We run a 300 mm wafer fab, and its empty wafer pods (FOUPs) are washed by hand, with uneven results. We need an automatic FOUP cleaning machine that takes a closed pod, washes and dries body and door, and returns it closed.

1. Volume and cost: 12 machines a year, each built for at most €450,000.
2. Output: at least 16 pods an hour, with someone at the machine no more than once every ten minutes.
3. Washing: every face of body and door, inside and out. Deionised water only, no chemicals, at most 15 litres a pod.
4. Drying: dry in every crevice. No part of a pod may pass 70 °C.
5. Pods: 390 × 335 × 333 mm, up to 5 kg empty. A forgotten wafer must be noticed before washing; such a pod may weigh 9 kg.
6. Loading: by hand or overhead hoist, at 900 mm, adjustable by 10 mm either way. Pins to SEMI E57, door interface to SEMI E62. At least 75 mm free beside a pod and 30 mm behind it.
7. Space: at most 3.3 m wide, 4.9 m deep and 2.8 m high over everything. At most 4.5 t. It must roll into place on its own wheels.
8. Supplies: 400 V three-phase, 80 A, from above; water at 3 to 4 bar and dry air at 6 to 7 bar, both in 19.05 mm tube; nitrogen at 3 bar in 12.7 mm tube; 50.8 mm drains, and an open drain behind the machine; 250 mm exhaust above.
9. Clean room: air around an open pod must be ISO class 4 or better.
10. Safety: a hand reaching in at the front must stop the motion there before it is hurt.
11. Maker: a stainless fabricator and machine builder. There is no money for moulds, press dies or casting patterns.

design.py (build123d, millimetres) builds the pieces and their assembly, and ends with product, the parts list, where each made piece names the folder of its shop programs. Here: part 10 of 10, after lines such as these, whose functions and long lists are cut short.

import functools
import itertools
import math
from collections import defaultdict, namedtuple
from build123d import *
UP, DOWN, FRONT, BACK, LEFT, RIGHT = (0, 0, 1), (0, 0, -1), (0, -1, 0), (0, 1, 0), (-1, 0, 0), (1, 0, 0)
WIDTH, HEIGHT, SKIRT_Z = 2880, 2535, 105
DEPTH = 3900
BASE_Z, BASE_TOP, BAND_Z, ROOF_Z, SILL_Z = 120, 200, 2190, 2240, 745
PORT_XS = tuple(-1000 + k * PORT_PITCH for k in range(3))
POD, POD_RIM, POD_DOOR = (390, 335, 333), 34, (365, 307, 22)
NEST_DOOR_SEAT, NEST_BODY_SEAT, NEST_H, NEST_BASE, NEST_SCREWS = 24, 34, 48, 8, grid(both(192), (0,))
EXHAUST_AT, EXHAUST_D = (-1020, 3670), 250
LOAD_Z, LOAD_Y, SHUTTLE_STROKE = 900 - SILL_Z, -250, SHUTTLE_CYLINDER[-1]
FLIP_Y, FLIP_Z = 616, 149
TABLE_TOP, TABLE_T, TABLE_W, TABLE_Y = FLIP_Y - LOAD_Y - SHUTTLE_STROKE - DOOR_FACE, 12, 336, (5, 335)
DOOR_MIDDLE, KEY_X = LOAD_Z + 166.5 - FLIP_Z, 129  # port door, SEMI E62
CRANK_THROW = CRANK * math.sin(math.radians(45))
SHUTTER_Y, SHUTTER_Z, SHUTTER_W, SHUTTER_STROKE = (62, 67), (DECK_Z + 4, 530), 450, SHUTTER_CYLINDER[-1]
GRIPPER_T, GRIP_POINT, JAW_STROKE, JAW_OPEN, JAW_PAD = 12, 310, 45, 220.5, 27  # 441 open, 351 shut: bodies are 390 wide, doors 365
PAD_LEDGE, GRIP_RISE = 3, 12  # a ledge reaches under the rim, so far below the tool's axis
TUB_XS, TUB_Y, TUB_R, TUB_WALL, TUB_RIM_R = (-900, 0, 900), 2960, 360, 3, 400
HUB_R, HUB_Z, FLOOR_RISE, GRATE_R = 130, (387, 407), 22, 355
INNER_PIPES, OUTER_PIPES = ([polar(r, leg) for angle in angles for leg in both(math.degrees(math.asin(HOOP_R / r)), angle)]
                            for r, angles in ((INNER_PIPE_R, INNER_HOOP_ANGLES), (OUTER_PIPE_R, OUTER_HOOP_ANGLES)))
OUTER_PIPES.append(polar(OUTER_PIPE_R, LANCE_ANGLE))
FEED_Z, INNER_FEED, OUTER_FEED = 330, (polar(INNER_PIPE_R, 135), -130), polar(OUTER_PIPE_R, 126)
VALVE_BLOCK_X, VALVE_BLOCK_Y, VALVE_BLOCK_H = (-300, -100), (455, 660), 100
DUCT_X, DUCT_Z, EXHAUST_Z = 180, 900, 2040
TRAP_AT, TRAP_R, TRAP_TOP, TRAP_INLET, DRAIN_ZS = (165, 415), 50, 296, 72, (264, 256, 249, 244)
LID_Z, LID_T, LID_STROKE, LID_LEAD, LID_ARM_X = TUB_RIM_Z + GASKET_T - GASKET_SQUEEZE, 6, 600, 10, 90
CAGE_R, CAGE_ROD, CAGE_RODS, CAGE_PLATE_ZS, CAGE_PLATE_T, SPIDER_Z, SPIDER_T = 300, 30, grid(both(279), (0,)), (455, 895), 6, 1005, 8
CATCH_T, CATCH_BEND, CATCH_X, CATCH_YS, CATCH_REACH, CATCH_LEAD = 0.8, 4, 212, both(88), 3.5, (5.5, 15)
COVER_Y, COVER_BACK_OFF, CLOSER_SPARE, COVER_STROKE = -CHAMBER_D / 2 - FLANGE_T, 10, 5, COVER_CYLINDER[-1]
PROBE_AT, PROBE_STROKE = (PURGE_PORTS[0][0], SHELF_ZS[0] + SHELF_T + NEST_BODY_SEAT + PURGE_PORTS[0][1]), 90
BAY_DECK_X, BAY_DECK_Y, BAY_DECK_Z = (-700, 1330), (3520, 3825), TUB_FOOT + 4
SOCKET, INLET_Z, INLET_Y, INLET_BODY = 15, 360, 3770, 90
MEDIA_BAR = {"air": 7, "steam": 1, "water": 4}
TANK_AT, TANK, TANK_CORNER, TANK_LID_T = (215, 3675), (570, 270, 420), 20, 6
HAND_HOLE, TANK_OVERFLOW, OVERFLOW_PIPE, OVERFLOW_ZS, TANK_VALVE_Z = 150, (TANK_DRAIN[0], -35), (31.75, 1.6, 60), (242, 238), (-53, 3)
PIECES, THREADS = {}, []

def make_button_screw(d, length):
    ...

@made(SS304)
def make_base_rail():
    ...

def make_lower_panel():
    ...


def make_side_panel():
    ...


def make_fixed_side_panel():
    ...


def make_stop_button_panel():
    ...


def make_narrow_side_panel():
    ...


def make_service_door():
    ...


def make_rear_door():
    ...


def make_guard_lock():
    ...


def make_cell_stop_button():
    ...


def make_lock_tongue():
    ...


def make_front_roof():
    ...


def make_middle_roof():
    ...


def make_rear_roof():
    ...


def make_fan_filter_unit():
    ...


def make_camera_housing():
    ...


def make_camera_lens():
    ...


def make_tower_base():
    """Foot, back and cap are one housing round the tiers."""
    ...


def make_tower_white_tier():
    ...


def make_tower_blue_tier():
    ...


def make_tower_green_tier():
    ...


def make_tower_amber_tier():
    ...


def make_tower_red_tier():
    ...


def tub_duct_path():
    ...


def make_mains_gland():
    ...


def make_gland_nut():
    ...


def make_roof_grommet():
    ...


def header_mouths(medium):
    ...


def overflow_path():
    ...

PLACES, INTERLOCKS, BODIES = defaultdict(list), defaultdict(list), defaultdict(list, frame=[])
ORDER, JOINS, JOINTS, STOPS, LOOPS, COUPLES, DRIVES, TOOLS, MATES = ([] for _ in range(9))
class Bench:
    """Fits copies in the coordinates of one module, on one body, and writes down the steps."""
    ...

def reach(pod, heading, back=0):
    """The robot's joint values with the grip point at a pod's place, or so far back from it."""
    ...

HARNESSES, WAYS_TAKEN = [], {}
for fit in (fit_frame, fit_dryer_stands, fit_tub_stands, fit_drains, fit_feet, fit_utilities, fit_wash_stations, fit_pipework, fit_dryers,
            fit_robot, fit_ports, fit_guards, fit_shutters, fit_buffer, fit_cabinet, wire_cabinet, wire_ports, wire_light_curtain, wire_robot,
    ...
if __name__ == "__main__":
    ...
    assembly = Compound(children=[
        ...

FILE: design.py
        *[place * make_service_door() for place in PLACES["Service door"]],  # Service door
        *[place * make_guard_lock() for place in PLACES["Guard lock"]],  # Guard lock
        *[place * make_cell_stop_button() for place in PLACES["Cell stop button"]],  # Cell stop button
        *[place * make_lock_tongue() for place in PLACES["Lock tongue"]],  # Lock tongue
        *[place * make_rear_door() for place in PLACES["Rear door"]],  # Rear door
        *[place * make_lower_panel() for place in PLACES["Lower panel"]],  # Lower panel
        *[place * make_narrow_side_panel() for place in PLACES["Narrow side panel"]],  # Narrow side panel
        *[place * make_fixed_side_panel() for place in PLACES["Fixed side panel"]],  # Fixed side panel
        *[place * make_side_panel() for place in PLACES["Side panel"]],  # Side panel
        *[place * make_stop_button_panel() for place in PLACES["Stop button panel"]],  # Stop button panel
        *[place * make_front_roof() for place in PLACES["Front roof"]],  # Front roof
        *[place * make_middle_roof() for place in PLACES["Middle roof"]],  # Middle roof
        *[place * make_rear_roof() for place in PLACES["Rear roof"]],  # Rear roof
        *[place * make_mains_gland() for place in PLACES["Mains gland"]],  # Mains gland
        *[place * make_gland_nut() for place in PLACES["Gland nut"]],  # Gland nut
        *[place * make_roof_grommet() for place in PLACES["Roof grommet"]],  # Roof grommet
        *[place * make_camera_housing() for place in PLACES["Camera housing"]],  # Camera housing
        *[place * make_camera_lens() for place in PLACES["Camera lens"]],  # Camera lens
        *[place * make_button_screw(3, 8) for place in PLACES["Button screw M3x8"]],  # Button screw M3x8
        *[place * make_tower_base() for place in PLACES["Tower base"]],  # Tower base
        *[place * make_tower_white_tier() for place in PLACES["Tower white tier"]],  # Tower white tier
        *[place * make_tower_blue_tier() for place in PLACES["Tower blue tier"]],  # Tower blue tier
        *[place * make_tower_green_tier() for place in PLACES["Tower green tier"]],  # Tower green tier
        *[place * make_tower_amber_tier() for place in PLACES["Tower amber tier"]],  # Tower amber tier
        *[place * make_tower_red_tier() for place in PLACES["Tower red tier"]],  # Tower red tier
        *[place * make_fan_filter_unit() for place in PLACES["Fan filter unit"]],  # Fan filter unit
    ])

    pod = (TUB_XS[1], TUB_Y, CAGE_PLATE_ZS[0] + CAGE_PLATE_T + CATCH_T + LID_STROKE + NEST_BODY_SEAT + GRIP_RISE - 1)  # the rim of the pod in the raised middle cage
    approach = [{"move": reach(pod, 90, back), "seconds": 0.12, "steady": True} for back in (400, 300, 200, 100, 0)]
    waiting = reach((-350, 1500, 1400), 220)
    each = lambda count, moves: {f"{joint} {n + 1}": value for joint, value in moves.items() for n in range(count)}
    tub, tank, jet_z = Bench(Pos(TUB_XS[0], TUB_Y, 0)), Bench(Pos(*TANK_AT, BAY_DECK_Z) * Pos(*TANK_OVERFLOW)), CAGE_PLATE_ZS[0] + POD[2] / 2
    flow = lambda medium, bar, bore, start, end: {"of": medium, "bar": bar, "bore": bore, "in": list(start), "out": list(end)}
    copies = lambda *pieces: [f"{piece}-{k + 1}" for piece in pieces for k in range(len(PLACES[piece]))]

    product = {
        "name": "Automatic FOUP cleaning machine",
        "yearly": 12,

        "pieces": PIECES,
        "bodies": BODIES,
        "joins": JOINS,
        "joints": JOINTS,
        "stops": STOPS,
        "loops": LOOPS,
        "couples": COUPLES,
        "drives": DRIVES,
        "tools": TOOLS,
        "order": ORDER,
        "fills": [{"in": "Tank shell-1", "of": "water", "litres": 55}],
        # Supply: 400 V three-phase, 80 A, in 5 x 35 by the roof gland to the main switch and the distribution block.
        #   Behind both safety contactors, each on the load breaker of its name: robot controller 5 A in 4 x 2.5; three servo drives 10 A, and from them nine motors with their brakes and
        #   encoders in 8 x 0.5; in each dryer, by a starter with overload relay, the pump 3.2 A in 4 x 1.5 and, by a relay, two radiant discs and a liner 2 A in 3 x 0.75; by heater relays the tank 17.4 A in 4 x 4,
        #   the steam generator 8.7 A in 4 x 2.5, and each tub's lamps 13 A in 3 x 4, with a 30 mA trip and a temperature limiter in series.
        #   Ahead of the contactors, 230 V from the service breakers: seven fan filter units and the cabinet fan 5.4 A in 3 x 0.75; the control supply.
        # Control: 24 V 20 A through the control fuses to computer, switch, monitor, PLC, safety controller, drives, the valve island's electronics and ioniser.
        #   PLC: heater and dryer relays, pump starters (after a stop or trip they wait for a new start), tower, in 6 x 0.25 each tub's Pt100 and resistivity probe, and in 4 x 0.34 each port's board with its switches, wafer sensor, lamps and key actuator.
        #   Safety controller, in 4 x 0.25: seven stop buttons, mode key, light curtain, and the switches of four doors, three lower panels and three shutters; in 7 x 0.25 the guard lock.
        #   The service door is released only with the mode key at service and all axes at rest. A reset needs the cell-clear button inside, then the door locked within 5 s, then the key.
        #   A button, door or panel drops the contactors, the drives' torque, the robot, both valve supplies of the island (4 x 0.75) and the dump valve of the air (4 x 0.25).
        #   The curtain drops the ports' valve supply, and all the rest too unless every shutter is shut.
        #   Valve island, on the field bus: all cylinders and air-operated valves, the dryers' switches, gauges and vent valves, the tank's probe, the pressure switches and three leak sensors.
        "harnesses": HARNESSES,
        "spec": {
            "size": [None, None, HEIGHT],
            "grams": 3_700_000,
            "volts": 400, "watts": 45000, "wafer": 300, "rpm": 300, "bar": 7, "mbar": 1, "range_c": [20, 70],
            "mates": MATES,
            "vacuum": copies("Chamber floor", "Chamber roof", "Chamber back", "Chamber flange", "Chamber cover", "Chamber shelf"),
            "wetted": copies("Tub shell", "Tub floor", "Tub hub", "Tub lid", "Cage plate", "Tank shell", "Water header", "Steam header"),
            "hot": {"Tank heater-1": 90, "Steam header-1": 120, **dict.fromkeys(copies("Drying lamp", "Wall lamp"), 250), **dict.fromkeys(copies("Dryer heater"), 120),
                    **dict.fromkeys(copies("Dryer wall heater"), 100)},
            "flows": [
                *[flow(medium, bar, 12, *header_mouths(medium)) for medium, bar in MEDIA_BAR.items()],
                flow("water", MEDIA_BAR["water"], 10, tub.spot((INNER_FEED[1], VALVE_BLOCK_Y[0], FEED_Z)), tub.spot((*INNER_PIPES[0], jet_z))),
                flow("water", MEDIA_BAR["water"], 10, tub.spot((OUTER_FEED[0], VALVE_BLOCK_Y[0], FEED_Z)), tub.spot((*OUTER_PIPES[0], jet_z))),
                flow("water", 0, 40, tub.spot((0, 0, HUB_Z[0])), (TUB_XS[0] + TRAP_AT[0], DEPTH, DRAIN_ZS[-1])),
                flow("water", 0, 25, *(tank.spot(Vector(end) - (0, u, v)) for end, u, v in zip(overflow_path()[::2], (0, SOCKET), (SOCKET, 0)))),
                flow("air", 0, 80, tub.spot(tub_duct_path()[0] * 1.1 + (0, 0, DUCT_Z)), (*EXHAUST_AT, ROOF_Z)),
            ],
            "loads": [*[{"in": f"{medium.capitalize()} header-1", "bar": bar} for medium, bar in MEDIA_BAR.items()],
                      {"on": "Stage plate-1", "newtons": 100, "way": list(DOWN), "at": [PORT_XS[0], LOAD_Y + 40, SILL_Z + LOAD_Z]}],  # a pod that still holds its wafers
        },
        "show": [
            {"move": {**each(3, {"shutter": SHUTTER_STROKE, "flip": 90, "hold-down": 90}), **each(2, {"cover": COVER_BACK_OFF}), **waiting}, "seconds": 0.6},
            {"move": {**each(3, {"shuttle": SHUTTLE_STROKE, "lid": LID_STROKE}), **each(2, {"cover lift": COVER_STROKE}), **approach[0]["move"]}, "seconds": 1.1},
            *approach[1:],
            {"move": {**each(3, {"hold-down": 0, "flip": 0}), "left jaw": JAW_OPEN - POD[0] / 2}, "seconds": 0.6},
            {"move": {**each(3, {"key bar": 2 * CRANK_THROW}), "left jaw": 0}, "seconds": 0.3},
            *approach[-2::-1],
            {"move": {**each(3, {"shuttle": 0, "lid": 0}), **each(2, {"cover lift": 0}), **waiting}, "seconds": 1.1},
            {"move": {**each(3, {"shutter": 0, "cage": 720}), **each(2, {"cover": 0, "probe": PROBE_STROKE, "stopper": PROBE_STROKE}),
                      **reach((PORT_XS[1], FLIP_Y + DOOR_MIDDLE, SILL_Z + FLIP_Z + TABLE_TOP + GRIP_RISE), 270)}, "seconds": 1.4},
        ],
    }
